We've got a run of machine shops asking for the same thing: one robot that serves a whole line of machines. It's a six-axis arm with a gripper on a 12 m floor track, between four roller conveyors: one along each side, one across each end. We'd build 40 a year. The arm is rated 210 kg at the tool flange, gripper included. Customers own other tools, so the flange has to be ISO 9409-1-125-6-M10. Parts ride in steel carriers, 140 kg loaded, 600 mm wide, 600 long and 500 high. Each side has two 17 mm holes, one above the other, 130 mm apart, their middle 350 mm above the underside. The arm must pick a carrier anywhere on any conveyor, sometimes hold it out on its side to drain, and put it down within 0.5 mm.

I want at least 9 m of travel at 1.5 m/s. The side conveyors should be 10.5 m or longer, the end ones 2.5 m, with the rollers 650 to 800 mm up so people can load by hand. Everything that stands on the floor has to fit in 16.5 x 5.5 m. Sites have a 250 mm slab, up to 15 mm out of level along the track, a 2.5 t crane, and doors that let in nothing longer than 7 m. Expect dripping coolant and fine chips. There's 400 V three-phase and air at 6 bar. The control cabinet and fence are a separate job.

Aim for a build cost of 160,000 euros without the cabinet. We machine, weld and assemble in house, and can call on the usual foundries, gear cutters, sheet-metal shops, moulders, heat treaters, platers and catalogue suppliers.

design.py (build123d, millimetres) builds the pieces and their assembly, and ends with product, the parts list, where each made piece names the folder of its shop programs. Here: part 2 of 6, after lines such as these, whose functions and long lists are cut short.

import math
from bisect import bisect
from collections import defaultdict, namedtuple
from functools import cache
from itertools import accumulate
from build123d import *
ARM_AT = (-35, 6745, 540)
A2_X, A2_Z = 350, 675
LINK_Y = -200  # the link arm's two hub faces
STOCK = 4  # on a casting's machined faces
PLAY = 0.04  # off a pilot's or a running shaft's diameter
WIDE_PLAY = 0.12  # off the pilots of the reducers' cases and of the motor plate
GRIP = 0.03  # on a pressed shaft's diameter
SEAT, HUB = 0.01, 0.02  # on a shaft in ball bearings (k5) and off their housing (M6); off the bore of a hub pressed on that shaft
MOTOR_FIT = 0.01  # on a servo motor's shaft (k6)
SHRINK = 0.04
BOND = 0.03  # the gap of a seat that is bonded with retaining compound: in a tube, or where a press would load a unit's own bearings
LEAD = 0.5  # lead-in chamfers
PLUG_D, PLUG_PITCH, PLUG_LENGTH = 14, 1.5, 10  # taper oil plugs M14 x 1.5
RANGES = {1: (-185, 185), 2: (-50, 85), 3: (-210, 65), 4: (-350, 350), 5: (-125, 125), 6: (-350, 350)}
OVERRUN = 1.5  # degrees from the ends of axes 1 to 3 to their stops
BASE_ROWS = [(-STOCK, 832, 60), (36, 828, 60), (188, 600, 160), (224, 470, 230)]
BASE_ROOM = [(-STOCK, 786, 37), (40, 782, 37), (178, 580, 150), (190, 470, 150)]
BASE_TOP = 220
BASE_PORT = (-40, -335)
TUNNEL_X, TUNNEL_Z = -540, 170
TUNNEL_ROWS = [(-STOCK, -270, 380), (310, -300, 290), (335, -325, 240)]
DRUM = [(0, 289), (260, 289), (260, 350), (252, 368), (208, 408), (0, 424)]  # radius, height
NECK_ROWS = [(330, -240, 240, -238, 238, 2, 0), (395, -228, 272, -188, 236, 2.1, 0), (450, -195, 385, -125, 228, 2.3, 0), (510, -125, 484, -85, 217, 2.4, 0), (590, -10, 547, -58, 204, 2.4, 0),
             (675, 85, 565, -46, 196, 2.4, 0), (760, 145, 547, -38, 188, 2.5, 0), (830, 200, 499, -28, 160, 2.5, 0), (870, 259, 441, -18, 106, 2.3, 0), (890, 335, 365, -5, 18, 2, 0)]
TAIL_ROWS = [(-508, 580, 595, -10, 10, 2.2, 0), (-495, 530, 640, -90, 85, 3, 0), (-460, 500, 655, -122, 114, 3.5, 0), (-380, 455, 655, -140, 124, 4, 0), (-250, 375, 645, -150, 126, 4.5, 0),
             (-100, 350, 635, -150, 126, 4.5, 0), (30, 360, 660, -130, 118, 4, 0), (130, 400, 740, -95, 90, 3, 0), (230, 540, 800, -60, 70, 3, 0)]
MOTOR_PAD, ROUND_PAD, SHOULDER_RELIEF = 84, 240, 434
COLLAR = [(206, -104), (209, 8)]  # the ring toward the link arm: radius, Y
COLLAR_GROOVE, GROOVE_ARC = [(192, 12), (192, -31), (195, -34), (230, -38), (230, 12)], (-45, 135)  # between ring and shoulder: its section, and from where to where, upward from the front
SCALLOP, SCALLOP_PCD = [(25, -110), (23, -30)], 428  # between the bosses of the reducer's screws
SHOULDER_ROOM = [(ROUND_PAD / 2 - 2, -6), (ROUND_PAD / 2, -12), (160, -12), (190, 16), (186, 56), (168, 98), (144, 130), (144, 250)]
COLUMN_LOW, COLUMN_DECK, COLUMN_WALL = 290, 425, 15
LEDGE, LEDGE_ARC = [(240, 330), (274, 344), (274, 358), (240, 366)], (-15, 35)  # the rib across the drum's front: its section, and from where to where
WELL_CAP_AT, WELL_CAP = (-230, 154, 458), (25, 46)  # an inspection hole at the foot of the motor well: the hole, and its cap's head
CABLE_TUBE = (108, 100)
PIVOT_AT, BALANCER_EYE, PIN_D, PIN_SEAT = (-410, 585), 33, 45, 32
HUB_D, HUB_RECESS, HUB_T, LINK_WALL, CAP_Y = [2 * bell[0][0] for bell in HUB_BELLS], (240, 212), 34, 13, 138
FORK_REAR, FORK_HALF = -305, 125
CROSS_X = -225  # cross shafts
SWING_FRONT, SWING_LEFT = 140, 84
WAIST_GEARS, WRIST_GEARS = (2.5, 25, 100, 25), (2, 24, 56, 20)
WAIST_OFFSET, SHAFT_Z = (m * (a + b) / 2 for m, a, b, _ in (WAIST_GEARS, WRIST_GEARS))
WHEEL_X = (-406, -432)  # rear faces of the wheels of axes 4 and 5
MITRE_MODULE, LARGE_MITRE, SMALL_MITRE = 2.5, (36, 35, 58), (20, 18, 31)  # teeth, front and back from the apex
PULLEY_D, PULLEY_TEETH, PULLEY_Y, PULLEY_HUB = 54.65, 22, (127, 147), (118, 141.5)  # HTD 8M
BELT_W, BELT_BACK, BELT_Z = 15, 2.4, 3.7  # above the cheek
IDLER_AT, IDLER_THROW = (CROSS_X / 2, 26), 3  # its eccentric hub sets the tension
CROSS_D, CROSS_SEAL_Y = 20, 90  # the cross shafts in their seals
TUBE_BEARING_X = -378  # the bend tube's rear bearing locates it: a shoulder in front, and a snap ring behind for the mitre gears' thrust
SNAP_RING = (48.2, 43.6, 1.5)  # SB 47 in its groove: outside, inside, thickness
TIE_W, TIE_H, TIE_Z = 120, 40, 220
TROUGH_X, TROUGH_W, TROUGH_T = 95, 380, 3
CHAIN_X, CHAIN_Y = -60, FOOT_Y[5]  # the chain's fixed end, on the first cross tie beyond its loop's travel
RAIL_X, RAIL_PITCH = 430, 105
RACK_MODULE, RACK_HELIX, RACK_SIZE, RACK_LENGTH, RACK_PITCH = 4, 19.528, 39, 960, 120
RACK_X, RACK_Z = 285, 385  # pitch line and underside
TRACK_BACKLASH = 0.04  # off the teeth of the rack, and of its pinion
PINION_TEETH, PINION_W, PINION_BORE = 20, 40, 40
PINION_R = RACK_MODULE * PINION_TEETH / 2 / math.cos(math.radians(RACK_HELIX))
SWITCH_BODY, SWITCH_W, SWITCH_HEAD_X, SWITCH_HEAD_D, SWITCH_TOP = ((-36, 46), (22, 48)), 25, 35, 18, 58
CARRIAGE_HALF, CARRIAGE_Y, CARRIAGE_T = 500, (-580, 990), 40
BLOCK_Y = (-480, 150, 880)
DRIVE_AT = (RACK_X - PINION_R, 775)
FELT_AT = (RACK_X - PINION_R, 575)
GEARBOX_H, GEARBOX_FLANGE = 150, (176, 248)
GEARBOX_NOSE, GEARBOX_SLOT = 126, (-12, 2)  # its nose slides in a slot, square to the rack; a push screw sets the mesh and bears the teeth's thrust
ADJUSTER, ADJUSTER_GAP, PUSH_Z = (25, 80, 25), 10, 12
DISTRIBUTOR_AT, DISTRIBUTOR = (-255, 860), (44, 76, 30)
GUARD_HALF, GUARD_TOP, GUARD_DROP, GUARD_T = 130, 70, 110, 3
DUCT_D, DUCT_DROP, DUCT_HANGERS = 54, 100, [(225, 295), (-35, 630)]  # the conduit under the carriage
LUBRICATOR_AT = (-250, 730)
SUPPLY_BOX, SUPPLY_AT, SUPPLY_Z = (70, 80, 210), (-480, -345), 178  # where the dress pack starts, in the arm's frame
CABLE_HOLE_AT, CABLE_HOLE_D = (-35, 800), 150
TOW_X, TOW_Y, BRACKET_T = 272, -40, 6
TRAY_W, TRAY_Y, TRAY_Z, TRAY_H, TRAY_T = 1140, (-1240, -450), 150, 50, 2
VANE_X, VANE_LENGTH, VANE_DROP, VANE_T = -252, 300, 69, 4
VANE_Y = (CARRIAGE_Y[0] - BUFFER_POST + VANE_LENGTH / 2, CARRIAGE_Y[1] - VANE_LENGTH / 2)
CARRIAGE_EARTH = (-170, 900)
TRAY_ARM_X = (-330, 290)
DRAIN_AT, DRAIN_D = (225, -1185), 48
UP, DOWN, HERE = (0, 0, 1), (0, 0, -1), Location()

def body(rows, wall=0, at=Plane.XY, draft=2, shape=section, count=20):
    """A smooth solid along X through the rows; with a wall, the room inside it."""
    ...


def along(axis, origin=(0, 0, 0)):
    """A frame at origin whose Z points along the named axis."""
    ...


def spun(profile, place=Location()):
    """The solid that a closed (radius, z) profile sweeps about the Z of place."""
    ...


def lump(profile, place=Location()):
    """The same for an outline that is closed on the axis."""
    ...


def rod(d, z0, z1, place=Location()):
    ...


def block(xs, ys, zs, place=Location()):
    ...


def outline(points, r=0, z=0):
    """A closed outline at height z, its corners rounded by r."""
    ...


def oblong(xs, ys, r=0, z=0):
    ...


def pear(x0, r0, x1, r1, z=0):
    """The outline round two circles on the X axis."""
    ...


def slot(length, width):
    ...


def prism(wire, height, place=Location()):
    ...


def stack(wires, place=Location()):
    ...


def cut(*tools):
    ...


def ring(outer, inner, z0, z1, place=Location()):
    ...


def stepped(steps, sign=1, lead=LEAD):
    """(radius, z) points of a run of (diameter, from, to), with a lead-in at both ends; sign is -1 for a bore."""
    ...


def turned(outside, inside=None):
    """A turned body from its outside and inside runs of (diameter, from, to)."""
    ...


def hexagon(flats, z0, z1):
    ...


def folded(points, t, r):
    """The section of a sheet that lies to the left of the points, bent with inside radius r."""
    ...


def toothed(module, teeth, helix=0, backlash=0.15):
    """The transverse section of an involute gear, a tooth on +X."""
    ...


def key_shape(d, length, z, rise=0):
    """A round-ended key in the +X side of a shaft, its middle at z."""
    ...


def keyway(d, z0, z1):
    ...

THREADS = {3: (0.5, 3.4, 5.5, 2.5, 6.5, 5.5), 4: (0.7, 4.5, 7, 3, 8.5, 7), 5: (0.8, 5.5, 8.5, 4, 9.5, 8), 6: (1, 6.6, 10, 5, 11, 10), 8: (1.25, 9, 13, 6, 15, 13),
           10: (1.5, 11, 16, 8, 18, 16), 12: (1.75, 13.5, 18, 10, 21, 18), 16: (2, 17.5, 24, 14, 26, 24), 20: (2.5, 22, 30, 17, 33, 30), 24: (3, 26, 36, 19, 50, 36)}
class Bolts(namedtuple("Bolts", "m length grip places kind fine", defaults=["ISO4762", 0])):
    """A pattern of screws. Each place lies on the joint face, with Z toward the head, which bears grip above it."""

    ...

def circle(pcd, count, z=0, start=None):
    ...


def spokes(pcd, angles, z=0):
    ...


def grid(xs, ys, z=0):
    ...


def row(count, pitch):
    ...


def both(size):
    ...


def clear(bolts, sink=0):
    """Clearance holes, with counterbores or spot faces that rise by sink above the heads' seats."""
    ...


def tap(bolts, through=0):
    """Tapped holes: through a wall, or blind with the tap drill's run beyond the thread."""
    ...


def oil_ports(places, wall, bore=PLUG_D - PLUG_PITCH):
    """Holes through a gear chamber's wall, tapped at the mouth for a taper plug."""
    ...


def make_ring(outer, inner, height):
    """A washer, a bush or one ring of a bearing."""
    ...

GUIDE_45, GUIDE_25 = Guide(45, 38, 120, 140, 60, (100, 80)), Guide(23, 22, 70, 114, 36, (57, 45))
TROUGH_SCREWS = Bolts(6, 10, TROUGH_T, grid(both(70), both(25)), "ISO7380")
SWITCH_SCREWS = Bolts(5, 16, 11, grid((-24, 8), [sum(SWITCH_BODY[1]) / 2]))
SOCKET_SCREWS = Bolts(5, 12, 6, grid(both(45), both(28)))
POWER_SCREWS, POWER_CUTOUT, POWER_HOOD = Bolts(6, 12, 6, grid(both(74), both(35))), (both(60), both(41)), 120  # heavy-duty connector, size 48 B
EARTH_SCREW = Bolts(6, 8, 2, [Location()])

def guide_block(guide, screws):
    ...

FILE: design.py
def make_track_switch():
    """The sensing head looks up at the carriage's vanes."""
    width, r = SWITCH_W, SWITCH_HEAD_D / 2
    with BuildPart() as switch:
        add(prism(oblong(*SWITCH_BODY, 5), width))
        add(lump([(r, SWITCH_BODY[1][0] + 5), (r, SWITCH_TOP - 2), (r - 2, SWITCH_TOP)], along("+Y", (SWITCH_HEAD_X, 0, width / 2))))
        clear(SWITCH_SCREWS, sink=width)
    return switch.part


# ---------------------------------------------------------------- servo motors: Z along the shaft, from the flange's face

Motor = namedtuple("Motor", "frame length pilot shaft reach key screws stator bore sockets")
MAIN_MOTOR = Motor(180, 250, 114.3, 32, 58, 25, Bolts(12, 35, 18, circle(200, 4)), 130, 79, 185)
ARM_MOTOR = Motor(210, 270, 180, 32, 58, 25, Bolts(12, 35, 18, circle(215, 4)), 166, 98, 212)  # axes 2 and 3; flange IEC 60072 FF215
WRIST_MOTOR = Motor(130, 215, 95, 25, 36, 16, Bolts(8, 25, 12, circle(145, 4)), 94, 57, 0)
CAP_FLUTES, MOTOR_CORNERS = 8, 250  # the largest flange is turned to that across its corners


def make_motor_housing(motor):
    half, t, length = motor.frame / 2, motor.screws.grip, motor.length
    notch = motor.screws.places[0].position.X - THREADS[motor.screws.m][2] / 2 - 3
    cap = min(half - 5, motor.screws.places[0].position.length - THREADS[motor.screws.m][2] / 2 - 1)  # the screws' heads pass it
    with BuildPart() as housing:
        add(prism(oblong(both(half - 1), both(half - 1), 10, -t), t - 0.84 * length))
        cut(*(prism(oblong((notch, 2 * half), (notch, 2 * half), 11, -t), -length, Rot(0, 0, a)) for a in range(0, 360, 90)))
        add(prism(oblong(both(half), both(half), 12), -t) & rod(MOTOR_CORNERS, -t, 0))
        add(lump([(cap - 7, -length), (cap, 7 - length), (cap, -0.84 * length)]))
        flutes = circle(2 * cap - 10, CAP_FLUTES, -length)  # round the end cap, each with the head of a screw at its foot
        cut(*(rod(16, 0, 0.1 * length, p) for p in flutes), ring(0.5 * motor.frame, 0.5 * motor.frame - 4, -length, 1 - length))
        add([rod(8.5, 0.1 * length - 5, 0.1 * length, p) for p in flutes])
        add(turned([(motor.pilot - PLAY, -2, 3)]))
        if motor.sockets:  # keyed sockets for power and for the resolver
            add([rod(26, 0, half + 12, along("+X", (0, y, -motor.sockets))) for y in both(25)])
        else:
            add([rod(24, -length - 14, 2 - length, p) for p in grid(both(25), [0])])
        cut(lump([(0.17 * motor.frame, 6 - length), (motor.stator / 2, 7 - length), (motor.stator / 2, -24), (0.2 * motor.frame, -24), (0.2 * motor.frame, -8)]), rod(motor.shaft + 1, -9, 3))
        clear(motor.screws.at(along("-Z")))
    return housing.part


def make_motor_stator(motor):
    with BuildPart() as stator:
        add(ring(motor.stator, motor.bore, -0.6 * motor.length, -28))
    return stator.part


def make_motor_rotor(motor):
    length, d = motor.length, motor.shaft
    rear = 0.1 - 0.76 * length
    with BuildPart() as rotor:
        add(turned([(d, 9 - length, rear), (d + 8, rear, -0.58 * length), (motor.bore - 2, -0.58 * length, -33), (d + 8, -33, -24.1), (d, -24.1, 3), (d + MOTOR_FIT, 3, motor.reach)]))
        cut(key_shape(d, motor.key, motor.reach - 2 - motor.key / 2))
    return rotor.part


def make_motor_bearing(motor):
    return make_ring(0.4 * motor.frame, motor.shaft + PLAY, 16)


def make_motor_brake(motor):
    with BuildPart() as brake:
        add(ring(motor.stator, motor.shaft + 9, -0.76 * motor.length, -0.62 * motor.length))
        add(ring(motor.stator, 0.4 * motor.frame, -0.76 * motor.length - 16, -0.76 * motor.length))
    return brake.part


def make_motor_resolver(motor):
    with BuildPart() as resolver:
        add(ring(0.5 * motor.frame, motor.shaft + 1, 10 - motor.length, -0.76 * motor.length - 16))
    return resolver.part


# ---------------------------------------------------------------- cycloidal reducers: Z toward the output, from the case's seat

Reducer = namedtuple("Reducer", "flange pilot depth carrier face bore spigot case_screws carrier_screws ratio rated kg")
REDUCERS = {
    1: Reducer(520, 440, 70, 400, 70, 130, 150, Bolts(16, 45, 22, circle(482, 16)), Bolts(16, 50, 28, circle(300, 16)), 64, 4900, 100),
    2: Reducer(395, 330, 65, 300, 100, 48, 100, Bolts(16, 60, 35, circle(365, 16)), Bolts(16, 60, HUB_T, circle(200, 18)), 265, 7000, 100),
    3: Reducer(325, 270, 55, 246, 85, 48, 100, Bolts(12, 50, 30, circle(300, 16)), Bolts(16, 60, HUB_T, circle(174, 12)), 250, 4900, 57),
    4: Reducer(224, 180, 20, 160, 55, 60, 80, Bolts(8, 35, 20, circle(204, 12)), Bolts(10, 25, 11, circle(130, 12)), 95, 1400, 17),
    5: Reducer(190, 150, 22, 136, 47, 30, 0, Bolts(8, 35, 20, circle(172, 12)), Bolts(10, 30, 14, circle(108, 12)), 103, 1400, 12),
    6: Reducer(170, 132, 35, 118, 45, 30, 63, Bolts(8, 30, 18, circle(152, 12)), Bolts(8, 35, 20, circle(98, 12)), 155, 700, 9),
}
CASE_WALL = 9
A5_PILOT, A5_DOWELS = (60, 8), spokes(108, (0, 180))  # this carrier slides sideways into the fork, so a bush centres it from outside
INPUT_SEALS = {1: (150, 48, 58), 3: (62, -55, -48)}  # outside, from, to
CASE_PLUGS = {axis: [Rot(0, 0, a) * along("+X", (REDUCERS[axis].flange / 2 - 0.2, 0, REDUCERS[axis].case_screws.grip / 2)) for a in angles] for axis, angles in ((1, [-90]), (3, [112.5, 292.5]))}
# Mastering: a probe on the gauge's pin finds the notch in the carrier, with the axis as it is drawn.
GAUGE, GAUGE_SCREWS = (20, 24, 12), Bolts(4, 20, 12, grid([0], both(8)))
# End stops: lugs in slots of the carrier meet steel cups on a block. A pad stands proud of each cup and takes light knocks. A cup bears 90 kN, and the drives' peak
# torques put 49, 83 and 65 kN on it. In a crash it folds at 125 kN, and is then renewed: a long one takes 4.3 kJ, a short one 1.7 kJ. Hardened dowels bear that
# force, and two screws of the case hold the block down; on axes 2 and 3 it also stands on the casting with a heel
Cup = namedtuple("Cup", "name length pad pad_length")
SHORT_CUP, LONG_CUP = Cup("Crush cup", 25, "Stop pad", 25), Cup("Long crush cup", 60, "Long stop pad", 63)
CUP_D, CUP_WALL, CUP_FLOOR, STOP_PAD_D, STOP_PAD_STUD, STOP_DOWEL = 30, 3, 2, 16, (6, 10), (16, 60)
STEPPED_DOWEL = (15.6, 20)  # head, and length of the shank: the second dowel in a reducer's case has play in the block, for the scatter of their distance
# By axis: the block's place round the case, the angle from there to a lug that touches it, the cups' radius and height, its half length, its screws' length, its section.
Stop = namedtuple("Stop", "turn angle r z cup half screw dowels profile")
STOPS = {1: Stop(180, 44, 243, 54, LONG_CUP, 120, 70, spokes(488, both(18), 2), [(226, 22), (276, 22), (276, 69), (226, 69)]),
         2: Stop(0, 60, 180, 70, LONG_CUP, 124, 90, spokes(354, both(20), 5), [(156, 35), (199, 35), (199, 0), (222, 0), (222, 87), (156, 87)]),
         3: Stop(180, 41, 153, 65, SHORT_CUP, 66, 90, spokes(402, both(5), -28), [(126, 30), (164, 30), (164, 0), (222, 0), (222, 55), (186, 55), (186, 82), (126, 82)])}
HEEL_SCREWS, HEEL_PAD = Bolts(12, 80, 55, grid([-198], both(46))), ((-226, -140), both(70))  # of axis 3, on the forearm
STOP_LUG, LUG_POCKET = (70, 35, 67), 20
LUG_SCREWS = Bolts(16, 90, STOP_LUG[2], grid(both(22), [0]))
# Axis 1 turns more than once, so its block first takes a ring along, until the ring's tooth meets the end of a recess in the carrier's neck.
# The ring sees 250 MPa at peak torque and 640 while a cup folds.
DRAG_RING, DRAG_TAB, DRAG_FILLET, DRAG_NECK = (448, 368, 30), ((164, 260), both(25)), 3, 367
DRAG_HOLES = circle(sum(DRAG_RING[:2]) / 2, 4)  # for the screws that hold it while its bore is milled


def gauge_seat(axis):
    unit = REDUCERS[axis]
    return Rot(0, 0, 90) * Pos(unit.carrier / 2 + 12, 0, unit.case_screws.grip)


def stop_screws(axis):
    """The two screws of the case that pass through the stop block, and the rest."""
    screws, stop = REDUCERS[axis].case_screws, STOPS[axis]
    places = sorted(screws.places, key=lambda p: -(Rot(0, 0, -stop.turn) * p).position.X)
    return screws._replace(length=stop.screw, grip=screws.grip + stop.screw - screws.length, places=places[:2]), screws._replace(places=places[2:])


def stop_dowels(axis):
    return [Rot(0, 0, STOPS[axis].turn) * p for p in STOPS[axis].dowels]


def make_stepped_dowel():
    (d, length), (head, shank) = STOP_DOWEL, STEPPED_DOWEL
    with BuildPart() as dowel:
        add(lump(stepped([(d + SEAT, 0, shank), (head, shank, length)], lead=d / 10)))
    return dowel.part


def stop_dowel_holes(axis, seat=HERE):
    cut(*(rod(STOP_DOWEL[0], -8, 90, seat * p) for p in stop_dowels(axis)))


def cup_seats(axis):
    """On the block's two ends; each end lies parallel to the lug that meets it."""
    stop = STOPS[axis]
    gap = (DRAG_TAB[1][1] if axis == 1 else STOP_LUG[0] / 2) + stop.cup.pad_length + CUP_FLOOR
    return [Rot(0, 0, stop.turn + s * stop.angle) * along(side, (stop.r, -s * gap, stop.z)) for s, side in ((1, "+Y"), (-1, "-Y"))]


DRAG_SWING = RANGES[1][1] + OVERRUN - 180 + STOPS[1].angle


def stop_arc(axis, profile):
    """What lies between the block's ends of a ring with this section."""
    stop = STOPS[axis]
    arc = spun(profile, Rot(0, 0, stop.turn + 180)) & block((0, 300), both(stop.half), (0, 100), Rot(0, 0, stop.turn))
    return arc.cut(*(block(both(300), both(300), (0, 300), p) for p in cup_seats(axis)))


def make_stop_block(axis):
    with BuildPart() as stop:
        add(stop_arc(axis, STOPS[axis].profile))
        clear(stop_screws(axis)[0], sink=30)
        stop_dowel_holes(axis)
        tap(Bolts(*STOP_PAD_STUD, CUP_FLOOR, cup_seats(axis)))
        if axis == 3:
            clear(HEEL_SCREWS)
    return stop.part


def make_crush_cup(cup):
    with BuildPart() as shell:
        add(turned([(CUP_D, 0, cup.length)]))
        cut(rod(CUP_D - 2 * CUP_WALL, CUP_FLOOR, cup.length), rod(THREADS[STOP_PAD_STUD[0]][1], 0, CUP_FLOOR))
    return shell.part


def make_stop_pad(cup):
    """Its stud holds the cup on the block."""
    with BuildPart() as pad:
        add(turned([(STOP_PAD_STUD[0], -STOP_PAD_STUD[1], 0), (STOP_PAD_D, 0, cup.pad_length)]))
    return pad.part


def stop_lugs(axis):
    """The slots' floors. The link arm turns the two lugs of axis 2; the forearm turns round the one of axis 3, and meets it from either side."""
    if axis not in (2, 3):
        return []
    stop, (low, high) = STOPS[axis], RANGES[axis]
    ends = [low - stop.angle - OVERRUN, high + stop.angle + OVERRUN] if axis == 2 else [-high - stop.angle - OVERRUN]
    return [Rot(0, 0, stop.turn + end) * along("+X", (REDUCERS[axis].carrier / 2 - LUG_POCKET, 0, stop.z)) for end in ends]


def make_stop_lug():
    width, height, length = STOP_LUG
    with BuildPart() as lug:
        add(block(both(width / 2), both(height / 2), (0, length)))
        clear(LUG_SCREWS)
    return lug.part


def drag_recess():
    """The room for the ring round the neck, and for its tooth and the tooth's fillets."""
    (near, far), (_, half) = DRAG_TAB
    top, t = REDUCERS[1].face, DRAG_RING[2] + 1
    end = lambda x, s: Rot(0, 0, s * DRAG_SWING) * Pos(x, s * half)
    corners = [tuple(end(x, s).position)[:2] for x, s in ((2 * half, -1), (2 * far, -1), (2 * far, 1), (2 * half, 1))]
    reliefs = [rod(3 * DRAG_FILLET, top - t, top, end(math.sqrt(DRAG_NECK ** 2 / 4 - half ** 2), s)) for s in (-1, 1)]
    return [prism(outline(corners, 0, top), -t) - rod(2 * near - 2, 0, top), ring(2 * far, DRAG_NECK, top - t, top), *reliefs]


def make_drag_ring():
    outside, inside, t = DRAG_RING
    with BuildPart() as drag:
        with BuildSketch() as plan:
            Circle(outside / 2)
            Circle(inside / 2, mode=Mode.SUBTRACT)
            add(Face(oblong(*DRAG_TAB)))
            fillet(plan.vertices(), DRAG_FILLET)
        extrude(amount=t)
        with Locations(*DRAG_HOLES):
            Hole(THREADS[6][1] / 2)
    return drag.part


def make_mastering_gauge():
    """With its pin drawn back and its cap on, as one piece"""
    length, width, height = GAUGE
    with BuildPart() as gauge:
        add(block(both(length / 2), both(width / 2), (0, height)))
        add(lump([(0.5, -length / 2 - 1.5), (2, -length / 2), (2, 0), (4, 0), (4, length / 2 + 3)], along("+X", (0, 0, height / 2))))
        clear(GAUGE_SCREWS)
    return gauge.part


def reducer_rings(unit):
    """Where the two main bearings and the oil seal lie: bore, from, to."""
    low, high = CASE_WALL - unit.depth, unit.case_screws.grip
    return [(f * unit.carrier, low + a * (high - low), low + b * (high - low)) for f, a, b in ((0.9, 0.1, 0.35), (0.9, 0.5, 0.75), (0.95, 0.85, 1))]


def make_reducer_case(axis):
    unit = REDUCERS[axis]
    t, floor = unit.case_screws.grip, CASE_WALL - unit.depth
    way_in = BEARINGS[6807][1] - SEAT if axis == 4 else unit.bore + 2
    with BuildPart() as case:
        add(turned([(unit.pilot - WIDE_PLAY, -unit.depth, 0), (unit.flange, 0, t)], [(way_in, -unit.depth, floor), (unit.carrier + 2, floor, t)]))
        clear(unit.case_screws)
        tap(GAUGE_SCREWS.at(gauge_seat(axis)), through=GAUGE_SCREWS.depth)
        if axis == 3:
            cut(rod(*INPUT_SEALS[3]))
        else:  # it shares the oil of the chamber behind it
            cut(*(rod(unit.carrier // 10, -unit.depth, floor, p) for p in circle(0.85 * unit.carrier, 4, start=0)))
        if axis in (1, 2):
            stop_dowel_holes(axis)
        if axis in CASE_PLUGS:
            oil_ports(CASE_PLUGS[axis], (unit.flange - unit.carrier) / 2, bore=6)
    return case.part


def make_reducer_carrier(axis):
    unit = REDUCERS[axis]
    low, t, r = CASE_WALL - unit.depth, unit.case_screws.grip, unit.carrier / 2
    with BuildPart() as carrier:
        add(turned([(unit.carrier, low + 1, unit.face)] + [(unit.spigot - PLAY, unit.face, unit.face + 5)] * bool(unit.spigot)))
        if axis == 1:
            cut(*drag_recess(), rod(*INPUT_SEALS[1]))
        elif axis in STOPS:
            cut(*(block(both(STOP_LUG[0] / 2 + PLAY), (-STOP_LUG[1] / 2 - PLAY, unit.face), (0, LUG_POCKET), p) for p in stop_lugs(axis)))
            tap(LUG_SCREWS.at(*stop_lugs(axis)), through=LUG_SCREWS.depth)
        elif axis == 5:
            seat_bore(A5_PILOT[0], A5_PILOT[1] + LEAD, Pos(0, 0, unit.face))
            cut(*(rod(10, unit.face - 16, unit.face, p) for p in A5_DOWELS))
        cut(rod(unit.bore + GRIP + PLAY, low, unit.face + (5 if axis in (1, 4, 5) else -8)), *(ring(unit.flange, d - PLAY, a - 0.05, b + 0.05) for d, a, b in reducer_rings(unit)))
        cut(rod(unit.bore + 14, low, low + 6), prism(outline([(0, r - 2), (3, r + 1), (-3, r + 1)], 0, t + 2), GAUGE[2] - 4))
        tap(unit.carrier_screws.at(Pos(0, 0, unit.face)), through=unit.carrier_screws.depth)
    return carrier.part


def make_main_bearing(unit):
    d, a, b = reducer_rings(unit)[0]
    return make_ring(unit.carrier + 2, d, b - a)


def make_oil_seal(unit):
    d, a, b = reducer_rings(unit)[2]
    return make_ring(unit.carrier + 2, d, b - a)


def make_input_seal(axis):
    outside, z0, z1 = INPUT_SEALS[axis]
    return make_ring(outside, REDUCERS[axis].bore + GRIP, z1 - z0)


def input_shaft(unit, start, end):
    low = CASE_WALL - unit.depth
    add([turned([(unit.bore + GRIP, start, end)]), rod(unit.bore + 12, low + 0.1, low + 5.9)])


def make_a1_reducer_input():
    with BuildPart() as sleeve:
        input_shaft(REDUCERS[1], -100, 60)
        add(rod(REDUCERS[1].bore + 10, WAIST_GEARS[3] - 100, -REDUCERS[1].depth - 1))  # the wheel's shoulder
        cut(rod(CABLE_TUBE[0] + 4, -100, 60), key_shape(130, 22, -87))
    return sleeve.part


def plug_in_input(unit, start):
    input_shaft(unit, start, unit.face - 10)
    cut(rod(ARM_MOTOR.shaft + PLAY, start, start + 32), keyway(ARM_MOTOR.shaft, start, start + 32))


def make_a2_reducer_input():
    with BuildPart() as shaft:
        plug_in_input(REDUCERS[2], -62)
    return shaft.part


def make_a3_reducer_input():
    with BuildPart() as shaft:
        plug_in_input(REDUCERS[3], -132)
        cut(ring(50, 45, -132, -98))  # room for the drive tube of axis 4
    return shaft.part


def make_a4_reducer_input():
    end = FORK_REAR - WHEEL_X[0]
    with BuildPart() as sleeve:
        input_shaft(REDUCERS[4], -10, end)
        add(rod(REDUCERS[4].bore + 6, REDUCERS[4].face + 6, end - WRIST_GEARS[3]))  # the wheel's shoulder; the bearing is bonded in under it
        seat, (_, outside, width) = FORK_REAR - TUBE_BEARING_X, BEARINGS[6807]
        cut(rod(43, -12, end), rod(outside + BOND, seat - width, end), rod(outside + 0.1, seat, end), rod(SNAP_RING[0], seat, seat + SNAP_RING[2] + PLAY), key_shape(60, 16, end - 10))
    return sleeve.part


def make_a5_reducer_input():
    end = REDUCERS[5].face - A5_PILOT[1] - 1
    with BuildPart() as sleeve:
        input_shaft(REDUCERS[5], -20, end)
        cut(rod(15 - HUB, -20, 14), rod(CROSS_D + PLAY, 14, end), keyway(15, -20, end))
    return sleeve.part


def make_a6_reducer_input():
    _, front, back = SMALL_MITRE
    with BuildPart() as shaft:
        input_shaft(REDUCERS[6], back - SWING_FRONT, 35)
        add(turned([(15 - BOND, front - SWING_FRONT, 0)]))
        cut(key_shape(15, 10, front + 7 - SWING_FRONT))
    return shaft.part


# ---------------------------------------------------------------- bearings, mitre gears and belts

BEARINGS = {6002: (15, 32, 9), 6005: (25, 47, 12), 6204: (20, 47, 14), 6802: (15, 24, 5), 6804: (20, 32, 7), 6807: (35, 47, 7), 6912: (60, 85, 13)}


def make_inner_ring(number):
    bore, outside, width = BEARINGS[number]
    with BuildPart() as inner:
        add(ring(bore + 0.32 * (outside - bore), bore, 0, width))
        if bore > 20:  # the row of balls
            add(ring(bore + 0.6 * (outside - bore), bore + 1, 0.3 * width, 0.7 * width))
    return inner.part


def make_outer_ring(number):
    bore, outside, width = BEARINGS[number]
    with BuildPart() as outer:
        add(ring(outside, bore + 0.32 * (outside - bore) + 0.1, 0, width))
        if bore > 20:
            cut(rod(bore + 0.6 * (outside - bore) + PLAY, 0.3 * width - 0.05, 0.7 * width + 0.05))
    return outer.part


def mitre_gear(size, bore):
    """A mitre gear with its apex on the origin and a flank on +X, so that two alike mesh as they are drawn. Its Zerol teeth are drawn straight"""
    teeth, front, back = size
    m, r = MITRE_MODULE, MITRE_MODULE * teeth / 2
    cone, toe, s = r * math.sqrt(2), (front + 0.2) / r, math.sqrt(0.5)
    involute = lambda a: math.tan(a) - a
    half_gap = lambda h: math.pi / 2 / teeth + 0.1 / r + math.sqrt(2) * (involute(math.acos(min(cone * math.cos(math.radians(20)) / (cone + h), 1))) - involute(math.radians(20)))
    heel = lambda h: (r + h * s, r - h * s)
    tip, root = heel(m), heel(-1.6 * m)
    add(spun([((bore - HUB) / 2, front), (root[0] * toe - 3, front), (root[0] * toe, root[1] * toe), (tip[0] * toe, tip[1] * toe), tip, root, (0.62 * r, root[1]), (0.62 * r, back), ((bore - HUB) / 2, back)]))
    flank = [(heel(h)[0] / heel(h)[1], half_gap(h)) for h in (-1.25 * m, -0.4 * m, 0.4 * m, 1.2 * m)]
    shape = [(q * math.cos(a), q * math.sin(a)) for q, a in flank + [(q, -a) for q, a in flank[::-1]]]
    gap = stack(outline([(x * z, y * z) for x, y in shape], 0, z) for z in (front - 3, root[1] - 0.2))
    cut(*(gap.moved(Rot(0, 0, (k + 0.25) * 360 / teeth)) for k in range(teeth)), keyway(bore, 0, back))


def make_hollow_mitre_gear():
    with BuildPart() as gear:
        mitre_gear(LARGE_MITRE, 35)
    return gear.part


def make_large_mitre_gear():
    with BuildPart() as gear:
        mitre_gear(LARGE_MITRE, 15)
    return gear.part


def make_small_mitre_gear():
    with BuildPart() as gear:
        mitre_gear(SMALL_MITRE, 15)
    return gear.part


IDLER_SCREW = Bolts(8, 20, 9, [Pos(IDLER_THROW, 0)])
PULLEY_SCREW = Bolts(5, 12, 2.5, [Pos(0, 0, PULLEY_HUB[1] - 0.5)])


def belt_wheel(bore, teeth, flange):
    """The pulleys have their flange inside and the idler outside, so the belt slides off once the idler is out."""
    add(ring(PULLEY_D, bore, *teeth))
    cut(*(rod(5.2, *teeth, p) for p in circle(PULLEY_D - 2, PULLEY_TEETH)))
    add(ring(PULLEY_D + 4, bore, *flange))


def make_idler_wheel():
    with BuildPart() as wheel:
        belt_wheel(24 + PLAY, (2.1, 19), (19, 20))
    return wheel.part


def make_idler_hub():
    with BuildPart() as hub:
        add(turned([(30, 0, 2), (24, 2, 20.1), (30, 20.1, 21.5)]))
        clear(IDLER_SCREW, sink=13)
    return hub.part


def make_pulley():
    a, b = PULLEY_Y
    with BuildPart() as pulley:
        belt_wheel(15 - HUB, (a + 1.5, b), (a, a + 1.5))
        add(ring(26, 15 - HUB, PULLEY_HUB[0], a))
        cut(keyway(15, PULLEY_HUB[0], b), rod(22, PULLEY_HUB[1], b))
    return pulley.part


def make_belt():
    with BuildPart() as belt:
        centres = Wire.make_polygon([(CROSS_X, 0), (0, 0), IDLER_AT])
        extrude(Face(centres.offset_2d(PULLEY_D / 2 + BELT_BACK), [centres.offset_2d(PULLEY_D / 2)]), BELT_W, dir=UP)  # without its teeth
    return belt.part


# ---------------------------------------------------------------- carriage

BLOCK_SCREWS = Bolts(12, 45, 27, grid(both(GUIDE_45.holes[0] / 2), both(GUIDE_45.holes[1] / 2)))
CARRIAGE_SCREWS = BLOCK_SCREWS.at(*grid(both(RAIL_X), BLOCK_Y, -CARRIAGE_T))
BASE_BOLTS = Bolts(24, 70, 40, grid(both(365), both(250)) + grid(both(250), both(365)), "ISO4017")
BASE_PINS = grid([365], both(130))
ON_CARRIAGE = Pos(ARM_AT[0], 0, 0) * Rot(0, 0, -90)
SUPPLY_SEAT, SUPPLY_SCREWS = ON_CARRIAGE * Pos(*SUPPLY_AT), Bolts(8, 20, 8, grid(both(22), both(50)))
GEARBOX_SCREWS = Bolts(12, 40, 20, grid(both(65), both(108)))
FELT_SCREWS = Bolts(8, 20, 8, grid(both(68), [0]))
ADJUSTER_SEAT = Pos(DRIVE_AT[0] - (GEARBOX_FLANGE[0] + ADJUSTER[0]) / 2 - ADJUSTER_GAP, DRIVE_AT[1])
ADJUSTER_SCREWS = Bolts(10, 45, ADJUSTER[2], grid([0], both(27)))
PUSH_SCREW = Bolts(12, 50, 50 - ADJUSTER[0] - ADJUSTER_GAP, [along("-X", (-ADJUSTER[0] / 2, 0, PUSH_Z))], "ISO4017")
DISTRIBUTOR_SCREWS = Bolts(5, 45, DISTRIBUTOR[2], grid([0], both(30)))
GUARD_SCREWS = Bolts(8, 16, GUARD_T, grid(both(90), [CARRIAGE_Y[1] - 40]))
HANGERS = [along("-Z", (*at, -CARRIAGE_T)) * Rot(0, 0, -90) for at in DUCT_HANGERS]
LUBRICATOR_SCREWS = Bolts(8, 20, 8, grid([0], both(62)))
TOW_SCREWS = Bolts(6, 35, 29, grid([38], both(40)))
CHAIN_SCREWS = Bolts(6, 16, BRACKET_T, grid(both(25), [0]))
CHAIN_Z = TIE_Z + TIE_H / 2 + 34
CHAIN_BRACKET_SCREWS = Bolts(6, 16, TROUGH_T + BRACKET_T, TROUGH_SCREWS.places)
TRAY_ARM_SCREWS = Bolts(10, 20, BRACKET_T, grid([45], (-555, -470)))
TRAY_SCREWS = Bolts(6, 8, TRAY_T, grid([-40], (-1110, -650), TRAY_Z), "ISO7380")
VANE_SCREWS = Bolts(8, 16, VANE_T, grid([0], both(70)))
PINION_Z = RACK_Z + RACK_SIZE / 2 - ARM_AT[2]


def make_guide_block():
    with BuildPart() as runner:
        guide_block(GUIDE_45, BLOCK_SCREWS)
    return runner.part


def carriage_blank(opening):
    with BuildPart() as plate:
        add(prism(oblong(both(CARRIAGE_HALF), CARRIAGE_Y, 20), -CARRIAGE_T))
        cut(*(rod(d, -CARRIAGE_T, 0, Pos(*at)) for d, at in ((opening, DRIVE_AT), (116, FELT_AT), (CABLE_HOLE_D, CABLE_HOLE_AT), (560, (ARM_AT[0], 0)))))
    return plate.part


def gearbox_slot(less=0):
    r = (GEARBOX_NOSE - less) / 2
    return Pos(*DRIVE_AT) * pear(GEARBOX_SLOT[0], r, GEARBOX_SLOT[1], r)


def make_carriage():
    with BuildPart() as plate:
        add(carriage_blank(GEARBOX_NOSE - 2 * STOCK))
        cut(prism(gearbox_slot(), -CARRIAGE_T))
        cut(*(rod(20, -CARRIAGE_T, 0, ON_CARRIAGE * p) for p in BASE_PINS))
        clear(CARRIAGE_SCREWS, sink=13)
        clear(TOW_SCREWS.at(Pos(TOW_X, TOW_Y, -CARRIAGE_T)), sink=13)
        tap(BASE_BOLTS.at(ON_CARRIAGE), through=CARRIAGE_T)
        for screws in (GEARBOX_SCREWS.at(Pos(*DRIVE_AT)), FELT_SCREWS.at(Pos(*FELT_AT)), LUBRICATOR_SCREWS.at(Pos(*LUBRICATOR_AT)), TRAY_ARM_SCREWS.at(*grid(TRAY_ARM_X, [0])),
                       VANE_SCREWS.at(along("-Z")).at(*grid([VANE_X], VANE_Y, -CARRIAGE_T)), EARTH_SCREW.at(Pos(*CARRIAGE_EARTH)),
                       ADJUSTER_SCREWS.at(ADJUSTER_SEAT), DISTRIBUTOR_SCREWS.at(Pos(*DISTRIBUTOR_AT)), GUARD_SCREWS, HOLDER_STUD.at(*HANGERS), SUPPLY_SCREWS.at(SUPPLY_SEAT)):
            tap(screws)
    return plate.part


def make_gearbox_case():
    with BuildPart() as case:
        add([prism(oblong(*(both(side / 2) for side in GEARBOX_FLANGE), 12), GEARBOX_SCREWS.grip), turned([(GEARBOX_NOSE - WIDE_PLAY, -100, 0), (164, 0, GEARBOX_H)]), prism(oblong(both(90), both(90), 12, GEARBOX_H), -55)])
        cut(lump([(25.02, -100), (25.02, 10), (55, 10), (55, 60), (24.02, 60), (24.02, 70), (32, 70), (32, 80), (24.02, 80), (24.02, 125), (MAIN_MOTOR.pilot / 2, 125), (MAIN_MOTOR.pilot / 2, GEARBOX_H)]))
        clear(GEARBOX_SCREWS)
        tap(MAIN_MOTOR.screws.at(Pos(0, 0, GEARBOX_H)))
    return case.part


def make_gearbox_output():
    low = PINION_Z - PINION_W / 2
    with BuildPart() as shaft:
        add(turned([(PINION_BORE + SHRINK, low, low + PINION_W), (50, low + PINION_W, 10.1), (108, 10.1, 59.9)]))
        cut(key_shape(PINION_BORE, 32, PINION_Z))
    return shaft.part


def make_gearbox_input():
    with BuildPart() as shaft:
        add(turned([(48, 60.5, 70.1), (62, 70.1, 79.9), (48, 79.9, 122)]))
        cut(rod(MAIN_MOTOR.shaft + PLAY, 90, 122), keyway(MAIN_MOTOR.shaft, 90, 122))
    return shaft.part


def helical_pinion(width, backlash):
    twist = -math.degrees(width * math.tan(math.radians(RACK_HELIX)) / PINION_R)
    face = Pos(0, 0, -width / 2) * Rot(0, 0, -twist / 2) * toothed(RACK_MODULE, PINION_TEETH, RACK_HELIX, backlash)
    add(Solid.extrude_linear_with_rotation(face, (0, 0, -width / 2), (0, 0, width), twist))


def keyed_bore(d, z0, z1):
    cut(lump(stepped([(d, z0, z1)], -1)), keyway(round(d), z0, z1))

def make_track_pinion():
    with BuildPart() as pinion:
        helical_pinion(PINION_W, TRACK_BACKLASH)
        keyed_bore(PINION_BORE, -PINION_W / 2, PINION_W / 2)
    return pinion.part


def make_felt_pinion():
    with BuildPart() as pinion:
        helical_pinion(36, 0.15)
        Hole(10 + PLAY)
    return pinion.part


def make_felt_pinion_axle():
    with BuildPart() as axle:
        add(turned([(32, PINION_Z - 22, PINION_Z - 18.1), (20, PINION_Z - 18.1, PINION_Z + 18.1), (32, PINION_Z + 18.1, 8), (14, 8, 24)]))
        add(prism(oblong(both(80), both(62), 25), FELT_SCREWS.grip))
        clear(FELT_SCREWS)
    return axle.part


def make_lubricator():
    with BuildPart() as pump:
        add([prism(oblong(both(52), both(75), 8), LUBRICATOR_SCREWS.grip), prism(oblong(both(50), both(50), 12), 85), lump([(45, 85), (45, 180), (49, 180), (49, 200), (30, 212)])])
        clear(LUBRICATOR_SCREWS)
    return pump.part


def make_supply_box():
    """Air and the gripper's lead plug into its back; the dress pack's conduit is clamped in its front."""
    length, width, height = SUPPLY_BOX
    with BuildPart() as box:
        add([prism(oblong(both(length / 2), both(width / 2 + 20), 6), SUPPLY_SCREWS.grip), prism(oblong(both(length / 2), both(width / 2), 6), height)])
        add([rod(22, 0, length / 2 + 12, along("-X", (0, y, SUPPLY_Z))) for y in both(18)] + [rod(CONDUIT_D + 12, 0, length / 2 + 12, along("+X", (0, 0, SUPPLY_Z)))])
        cut(rod(CONDUIT_D + 1, 6 - length / 2, length, along("+X", (0, 0, SUPPLY_Z))))
        clear(SUPPLY_SCREWS)
    return box.part


def make_grease_distributor():
    length, width, height = DISTRIBUTOR
    with BuildPart() as distributor:
        add(prism(oblong(both(length / 2), both(width / 2), 3), height))
        clear(DISTRIBUTOR_SCREWS)
    return distributor.part


def make_mesh_adjuster():
    length, width, height = ADJUSTER
    with BuildPart() as adjuster:
        add(block(both(length / 2), both(width / 2), (0, height)))
        clear(ADJUSTER_SCREWS)
        tap(PUSH_SCREW, through=length)
    return adjuster.part


def make_rear_guard():
    rear = CARRIAGE_Y[1] + GUARD_T + 1
    with BuildPart() as guard:
        extrude(Plane.YZ * folded([(CARRIAGE_Y[1] - GUARD_TOP, 0), (rear, 0), (rear, -GUARD_DROP)], GUARD_T, 3), GUARD_HALF, both=True)
        clear(GUARD_SCREWS)
    return guard.part


TOW_SEAT = along("+X", (-BRACKET_T, 0, CHAIN_Z + 21 + CARRIAGE_T - ARM_AT[2]))
CHAIN_SEAT = along("+X", (CHAIN_X + 28 - TROUGH_X, 0, CHAIN_Z + 21 - TIE_Z - TIE_H / 2))


def make_chain_bracket():
    x, _, z = CHAIN_SEAT.position
    with BuildPart() as bracket:
        extrude(Plane.XZ * folded([(x, z + 14), (x, TROUGH_T), (90, TROUGH_T)], BRACKET_T, 8), 45, both=True)
        clear(CHAIN_BRACKET_SCREWS)
        clear(CHAIN_SCREWS.at(CHAIN_SEAT))
    return bracket.part


def make_tow_arm():
    with BuildPart() as arm:
        extrude(Plane.XZ * folded([(0, TOW_SEAT.position.Z - 14), (0, -BRACKET_T), (60, -BRACKET_T)], BRACKET_T, 8), 60, both=True)
        tap(TOW_SCREWS, through=BRACKET_T)
        clear(CHAIN_SCREWS.at(TOW_SEAT))
    return arm.part


def make_switch_vane():
    with BuildPart() as vane:
        extrude(Plane.XZ * folded([(20, 0), (-20, 0), (-20, VANE_T - VANE_DROP), (-65, VANE_T - VANE_DROP)], VANE_T, 4), VANE_LENGTH / 2, both=True)
        clear(VANE_SCREWS.at(along("-Z")))
    return vane.part


def make_chain_end():
    """An end link of the chain with its strain relief; the links between the two are drawn as a cable"""
    with BuildPart() as link:
        add([block(both(55), (-48, 0), (-56, 0)), block(both(40), (0, 12), (-12, 0))])
        tap(CHAIN_SCREWS, through=12)
    return link.part


def make_tray_arm():
    with BuildPart() as arm:
        extrude(Plane.XZ.offset(450) * folded([(-65, TRAY_Z - BRACKET_T), (0, TRAY_Z - BRACKET_T), (0, 0), (70, 0)], BRACKET_T, 8), 700, dir=(0, -1, 0))
        with BuildSketch(Plane.YZ):
            Polygon((-1200, -1), (-578, -1), (-578, 24), (-1150, 95), (-1200, 95), align=None)
        extrude(amount=80, both=True, mode=Mode.SUBTRACT)
        clear(TRAY_ARM_SCREWS)
        tap(TRAY_SCREWS, through=BRACKET_T)
    return arm.part


def pan(corners, height, t, r):
    """A sheet on Z = 0 with every edge folded up; the corners run anticlockwise round its outside."""
    points = [Vector(p) for p in corners]
    ways = [(b - a).normalized() for a, b in zip(points, points[1:] + points[:1])]
    lefts = [Vector(-w.Y, w.X) for w in ways]
    flat = [p + (a + b) * ((r + t) / (1 + a.dot(b))) for p, a, b in zip(points, lefts[-1:] + lefts, lefts)]
    wall = folded([(-r - t, height), (-r - t, 0), (1, 0)], t, r)
    walls = [Solid.extrude(Plane(a + w * 2, left, w) * wall, b - a - w * 4) for a, b, w, left in zip(flat, flat[1:] + flat[:1], ways, lefts)]
    return prism(Wire.make_polygon(flat), t).fuse(*walls)


def make_tray():
    with BuildPart() as tray:  # its corners are welded shut
        (x0, x1), (y0, y1) = (ARM_AT[0] + x for x in both(TRAY_W / 2)), TRAY_Y
        add(pan([(x0, y0), (x1, y0), (x1, y1), (x0, y1)], TRAY_H, TRAY_T, 2))
        cut(rod(24, 0, TRAY_T, Pos(*DRAIN_AT)))
        clear(TRAY_SCREWS.at(*grid(TRAY_ARM_X, [0], -TRAY_Z)))
    return tray.part


def make_drain():
    with BuildPart() as drain:
        add(turned([(DRAIN_D, 0, 50)]))
        Hole(8)  # M16
    return drain.part


def make_oil_plug():
    with BuildPart() as plug:
        add(turned([(16, -12, 0), (26, 0, 4)]))
        add(hexagon(19, 4, 12))
    return plug.part


# ---------------------------------------------------------------- base

A1_SEAT = along("-Z", (0, 0, COLUMN_LOW))
PANEL_SEAT = along("-X", (TUNNEL_X, 0, TUNNEL_Z))
PANEL_T = 6
PANEL_SCREWS = Bolts(6, 16, PANEL_T, grid(both(112), (-122, 0, 122)))
PANEL_SOCKETS = grid([0], (0, 96), PANEL_T)  # power, data
PANEL_EARTH = Pos(-80, 62, PANEL_T) * Rot(0, 0, 90)
BOARD, BOARD_Y, BOARD_GAP, BUTTON_PITCH = (170, 60, 1.6), -72, 20, 20
BUTTON_Y, BOARD_INLET, BOARD_OUTLET_Y = -14, (-76, 12), 16
BOARD_SCREWS = Bolts(3, 6, BOARD[2], grid((-80, 0, 80), both(25)))
# Each button slides in the plate, between its head and a clip. Its tip lies just off its switch, whose spring returns it
BUTTON_HEAD, BUTTON_HOLE, BUTTON_GAP, BUTTON_PLAY, SWITCH_H = (16, 3), 8.5, 1, 0.3, 13
BUTTON_PRESS = 0.5  # the play and the switch's own travel
BUTTON_CLIP, BUTTON_GROOVE = (12.3, 6, 0.7), (6, -1, 0)  # DIN 6799, size 6
BUTTONS = grid(row(6, BUTTON_PITCH), [BOARD_Y + BUTTON_Y])
BUTTON_BODIES = {f"a{axis} brake button": p for axis, p in enumerate(BUTTONS, 1)}
BUTTON_COVER, BUTTON_POCKET, BUTTON_COVER_SEAT = (160, 34, 8), (122, 22, 5.5), Pos(0, BOARD_Y + BUTTON_Y, PANEL_T)
BUTTON_COVER_SCREWS = Bolts(6, 16, BUTTON_COVER[2], grid(both(70), [0]))
CONVERTER_SCREWS = Bolts(5, 16, 6, grid(both(72), both(40)))
CONVERTER_SEAT = along("-Z", (-415, 0, 295))


def carrier_face(axis, seat):
    return seat * Pos(0, 0, REDUCERS[axis].face)


def seat_bore(d, depth, place):
    """A bore sunk from the face at place, with its lead-in."""
    cut(lump([(d / 2, -depth), (d / 2, -2 * LEAD), (d / 2 + 2 * LEAD, 0)], place))


@cache
def base_skin():
    with BuildPart() as skin:
        add(stack(oblong(both(w / 2), both(w / 2), r, z) for z, w, r in BASE_ROWS))
        add(stack(oblong((TUNNEL_X - 1 - (TUNNEL_ROWS[-1][0] - z) / 50, x), both(w / 2), 14, z) for z, x, w in TUNNEL_ROWS))
        cut(*(lump([(30, BASE_BOLTS.grip + 3), (33, BASE_BOLTS.grip + 6), (38, 200)], p) for p in BASE_BOLTS.places))
    return skin.part


@cache
def base_room():
    with BuildPart() as room:
        add(stack(oblong(both(w / 2), both(w / 2), r, z) for z, w, r in [(-60, 776, 37), *BASE_ROOM]))
        add(stack(oblong((TUNNEL_X + 20, x), both(y), 10, z) for z, x, y in ((-60, -290, 172), (-STOCK, -284, 177), (295, -312, 134))))
        add(stack((oblong(both(95), (-110, 126), 12, z) for z in (-30, 20)), PANEL_SEAT))
        add(stack(oblong((TUNNEL_X - 50 + z / 30, TUNNEL_X), both(220 - z / 30), 0, z) for z in (-STOCK, 350)))  # the core forms the connector plate's seat
        add([lump([(48, 60), (42, 240)], Pos(*BASE_PORT)), lump([(REDUCERS[1].spigot / 2 - 3, 180), (REDUCERS[1].spigot / 2 - 5, 260)])])
        cut(*(lump([(44, -STOCK), (50, 200)], p) for p in BASE_BOLTS.places), *(lump([(21, -STOCK), (25, 200)], p) for p in BASE_PINS))
    return room.part


def make_base():
    with BuildPart() as base:
        add(base_skin())
        cut(base_room())
        cut(block(both(600), both(600), (-10, 0)), rod(580, BASE_TOP, BASE_TOP + 10))
        seat_bore(REDUCERS[1].spigot, 40, Pos(0, 0, BASE_TOP))
        clear(REDUCERS[1].carrier_screws.at(carrier_face(1, A1_SEAT)), sink=10)
        clear(BASE_BOLTS, sink=10)
        cut(*(rod(20, 0, 26, p) for p in BASE_PINS))
        tap(PANEL_SCREWS.at(PANEL_SEAT))
        tap(CONVERTER_SCREWS.at(CONVERTER_SEAT))
    return base.part


def make_connector_plate():
    with BuildPart() as plate:
        with BuildSketch():
            RectangleRounded(250, 270, 10)
            with Locations(*BUTTONS):
                Circle(BUTTON_HOLE / 2, mode=Mode.SUBTRACT)
        extrude(amount=PANEL_T)
        cut(prism(oblong(*POWER_CUTOUT, 8), -PANEL_T, PANEL_SOCKETS[0]), prism(oblong(both(35), both(27), 8), -PANEL_T, PANEL_SOCKETS[1]))
        clear(PANEL_SCREWS)
        for screws in (POWER_SCREWS.at(PANEL_SOCKETS[0]), SOCKET_SCREWS.at(PANEL_SOCKETS[1]), EARTH_SCREW.at(PANEL_EARTH), BOARD_SCREWS.at(Pos(0, BOARD_Y, PANEL_T)), BUTTON_COVER_SCREWS.at(BUTTON_COVER_SEAT)):
            tap(screws, through=PANEL_T)
    return plate.part


def make_button_cover():
    with BuildPart() as cover:
        with BuildSketch():
            RectangleRounded(*BUTTON_COVER[:2], 6)
        extrude(amount=BUTTON_COVER[2])
        cut(prism(slot(*BUTTON_POCKET[:2]), BUTTON_POCKET[2]))
        clear(BUTTON_COVER_SCREWS)
    return cover.part


def brake_button_blank():
    (head, t), neck = BUTTON_HEAD, PANEL_T + BUTTON_GAP
    return turned([(BUTTON_HOLE - BUTTON_PLAY, SWITCH_H + BUTTON_PLAY - BOARD_GAP, neck), (head, neck, neck + t)])


def make_brake_button():
    with BuildPart() as button:
        add(brake_button_blank())
        cut(ring(BUTTON_HOLE, *BUTTON_GROOVE))
    return button.part


def make_button_clip():
    outside, inside, t = BUTTON_CLIP
    with BuildPart() as clip:
        add(ring(outside, inside, 0, t))
        cut(block((0, outside), both(0.44 * inside), (0, t)))
    return clip.part


def make_brake_board():
    with BuildPart() as board:
        with BuildSketch():
            Rectangle(*BOARD[:2])
            with Locations(*BOARD_SCREWS.places):
                Circle(1.6, mode=Mode.SUBTRACT)
        extrude(amount=BOARD[2])
    return board.part


def make_board_spacer():
    with BuildPart() as spacer:
        add([hexagon(5.5, -BOARD_GAP, 0), rod(3, 0, PANEL_T)])
        cut(rod(3, -BOARD_GAP, 8 - BOARD_GAP))
    return spacer.part


def make_resolver_converter():
    with BuildPart() as box:
        add([prism(oblong(both(82), both(52), 10), CONVERTER_SCREWS.grip), prism(oblong(both(62), both(50), 5), 36)])
        add([block(both(9), both(5), (36, 44), p) for p in grid(row(4, 26), both(22))])
        clear(CONVERTER_SCREWS)
    return box.part


# ---------------------------------------------------------------- rotating column

A1_MOTOR = along("-Z", (-WAIST_OFFSET, 0, COLUMN_DECK)) * Rot(0, 0, 180)
A2_SEAT = along("-Y", (A2_X, LINK_Y + REDUCERS[2].face, A2_Z))
SHOULDER = along("+Y", (A2_X, 0, A2_Z))
A2_MOTOR = along("-Y", (A2_X, -10, A2_Z)) * Rot(0, 0, 180)
PIVOT_SEAT = along("-Y", (PIVOT_AT[0], LINK_Y + BALANCER_EYE, PIVOT_AT[1]))
WAIST_PINION_BORE = MAIN_MOTOR.shaft + MOTOR_FIT + BOND  # slid on its key and bonded
WELL_CAP_SEAT = along("+Y", WELL_CAP_AT)
# Oil ports, each with its wall. Axis 2: breather and drain, into the gallery behind the reducer's pilot. Axis 1: filler and vent in the deck, and level at the
# middle of the gears; it drains through the reducer's case.
COLUMN_PLUGS = [*((along("+Y", (A2_X, -48, A2_Z)) * Rot(0, 0, a) * along("+X", (COLLAR[0][0] + 1.5, 0, 0)), 40) for a in (-90, 55)),
                (Pos(25, 78, COLUMN_DECK - 2), 26), (along("+X", (262, 0, 378)), 70)]
# Harness and dress pack rise out of the motor well and go round the tail side by side, outside all that the balancer sweeps. Their clamps, in that order:
COLUMN_HOLDERS = {"Tail holder": along("+Y", (-305, 145, 600)) * Rot(0, 0, 140), "Twin holder": Plane((-478, -40, 528), (0, -1, 0), (-0.8, 0, -0.6)).location,
                  "Long holder": Rot(0, 0, -100) * Plane((249, 0, 345), (0, 1, 0), (0.8, 0, 0.6)).location}


def shoulder_arc(profile, start, end):
    """What a (radius, Y) section sweeps about axis 2."""
    return Solid.revolve(Face(Wire.make_polygon([(r, 0, y) for r, y in profile])), end - start, Axis.Z).moved(SHOULDER * Rot(0, 0, -end))


@cache
def column_skin():
    pitch = 360 / len(REDUCERS[2].case_screws.places)
    scallops = spokes(SCALLOP_PCD, [-k * pitch for k in range(-1, 6) if k * pitch != 90])  # the breather stands on top
    with BuildPart() as skin:
        add(lump(COLLAR, SHOULDER))
        cut(shoulder_arc(COLLAR_GROOVE, *GROOVE_ARC), *(lump(SCALLOP, SHOULDER * p) for p in scallops))
        add(body(NECK_ROWS, at=Plane.ZX))
        add(spun(DRUM))
        add(body(TAIL_ROWS, at=Plane.XZ))
        add(lump([(48, -80), (38, STOCK)], PIVOT_SEAT))
        add(lump([(34, -12), (28, 0)], WELL_CAP_SEAT))
        revolve(Rot(0, 0, LEDGE_ARC[0]) * (Plane.XZ * Face(outline(LEDGE, 4))), Axis.Z, LEDGE_ARC[1] - LEDGE_ARC[0])
    return skin.part


@cache
def column_rooms():
    """The cores: motor well with the hollow neck, gear chamber, and the shoulder's two recesses."""
    with BuildPart() as well:
        add(body(TAIL_ROWS[2:-1], COLUMN_WALL, Plane.XZ))
        add(body(NECK_ROWS[1:6], COLUMN_WALL + 1, Plane.ZX))
        add(stack(oblong(xs, both(w), 30, z) for z, xs, w in ((COLUMN_DECK - 6, (-262, 70), 100), (560, (-290, 72), 101), (640, (-380, 74), 102), (800, (-384, 76), 104))))
        cut(block(both(600), both(300), (200, COLUMN_DECK - 2)), prism(oblong(both(MOTOR_PAD), both(MOTOR_PAD), 11, 3), -3.4, A1_MOTOR))
        cut(lump([(202, -150), (202, 16), *((r + COLUMN_WALL, y + 5) for r, y in SHOULDER_ROOM[4:])], SHOULDER), lump([(40, -70), (52, 0)], PIVOT_SEAT))
    r1, r2 = REDUCERS[1].pilot / 2, REDUCERS[2].pilot / 2
    chamber = lump([(r1 - STOCK, 230), (r1 - STOCK, 315), (r1 + 2, 321), (r1 + 2, 362), (196, 368), (194, 394), (186, 400)])
    chamber += rod(MAIN_MOTOR.pilot + 8, 350, 399, Pos(-WAIST_OFFSET, 0, 0))
    recess = lump([(r2 + 2, -69), (r2 + 8, -66), (r2 + 8, -43), (r2 + 2, -37), (r2 + 2, -31), (r2 - STOCK, -25), (r2 - STOCK, STOCK), (r2 - 8, 60)], A2_SEAT)
    return [well.part, chamber, recess, lump(SHOULDER_ROOM, SHOULDER)]


def reducer_seat(axis, seat, depth, relief=0):
    """Faces a housing for a reducer's case, and bores and taps it."""
    unit = REDUCERS[axis]
    cut(rod(relief or unit.flange + 60, 0, 40, seat))
    seat_bore(unit.pilot, depth, seat)
    tap(unit.case_screws.at(seat))


def motor_seat(motor, place, wall):
    if motor is WRIST_MOTOR:
        seat_bore(motor.pilot, wall + 3, place * along("-Z"))
    else:  # bored in line with the reducer's seat; the lead-in is on the motor's spigot
        cut(rod(motor.pilot, 0, wall + 3, place))
    tap(motor.screws.at(place * along("-Z")), through=wall + 3)


def make_column():
    with BuildPart() as column:
        add(column_skin())
        for room in column_rooms():
            cut(room)
        reducer_seat(1, A1_SEAT, 32)
        reducer_seat(2, A2_SEAT, 32, relief=SHOULDER_RELIEF)
        cut(block(both(90), both(90), (-8, 0), A1_MOTOR), rod(ROUND_PAD + 10, -8, 0, A2_MOTOR), rod(100, 0, 10, PIVOT_SEAT))
        motor_seat(ARM_MOTOR, A2_MOTOR, 21)
        cut(rod(MAIN_MOTOR.pilot, 0, 28, A1_MOTOR))
        for place in MAIN_MOTOR.screws.at(A1_MOTOR * along("-Z")).places:
            tap(MAIN_MOTOR.screws._replace(places=[place]), through=28 * (place.position.X > -WAIST_OFFSET))
        cut(rod(CABLE_TUBE[0], 395, COLUMN_DECK + 10), rod(WELL_CAP[0], -26, 0, WELL_CAP_SEAT))
        seat_bore(PIN_D, PIN_SEAT, PIVOT_SEAT)
        tap(PIN_SCREW.at(PIVOT_SEAT))
        for place, wall in COLUMN_PLUGS:
            oil_ports([place], wall)
        *in_walls, in_drum = COLUMN_HOLDERS.values()
        tap(LONG_HOLDER_STUD.at(in_drum))
        cut(rod(LONG_HOLDER_STUD.m, 0, 20, in_drum), *(rod(HOLDER_STUD.m, -40, 20, p) for p in in_walls))
    return column.part


def make_well_cap():
    """Its ribbed skirt is drawn free."""
    r, head = WELL_CAP[0] / 2 + 0.2, WELL_CAP[1] / 2
    with BuildPart() as cap:
        add(lump([(r - 3, 0), (r - 3, -12), (r - 1, -12), (r, -9), (r, 0), (head, 0), (head, 5), (head - 6, 10)]))
    return cap.part


def make_breather():
    with BuildPart() as breather:
        add([turned([(PLUG_D, -PLUG_LENGTH, 6)]), hexagon(17, 5, 15), lump([(12, 15), (18, 18), (18, 32), (13, 38)])])
    return breather.part


def make_cable_tube():
    with BuildPart() as tube:
        add(turned([(CABLE_TUBE[0] - 4, -230, -228), (CABLE_TUBE[0] - 1, -220, -30), (CABLE_TUBE[0] + 3 * GRIP, -30, 10)], [(CABLE_TUBE[1], -230, 10)]))  # the cone opens the V-ring
    return tube.part


def make_tube_seal():
    """Its lip is drawn as it lies on the reducer's input sleeve, bent back from a free height of 10.5."""
    r, free = CABLE_TUBE[0] / 2, 52.5  # its bore is drawn unstretched
    with BuildPart() as seal:
        add(spun([(free, 3), (r + 1, 2.5), (r + 5, 0), (r + 6.5, 0), (r + 2.5, 3), (r + 6.5, 3), (r + 6.5, 9), (free, 9)]))
    return seal.part


def spur_gear(module, teeth, width, bore):
    extrude(toothed(module, teeth), width, dir=UP)
    keyed_bore(bore, 0, width)


def make_waist_wheel():
    module, _, teeth, width = WAIST_GEARS
    with BuildPart() as wheel:
        spur_gear(module, teeth, width, REDUCERS[1].bore - SHRINK)
    return wheel.part


def make_waist_pinion():
    module, teeth, _, width = WAIST_GEARS
    with BuildPart() as pinion:
        spur_gear(module, teeth, width + 2, WAIST_PINION_BORE)
    return pinion.part


# ---------------------------------------------------------------- balancer: Z from an eye toward the other, Y along the pins

PIN_SCREW = Bolts(12, 70, 56, [Pos(0, 0, -PIN_SEAT)])
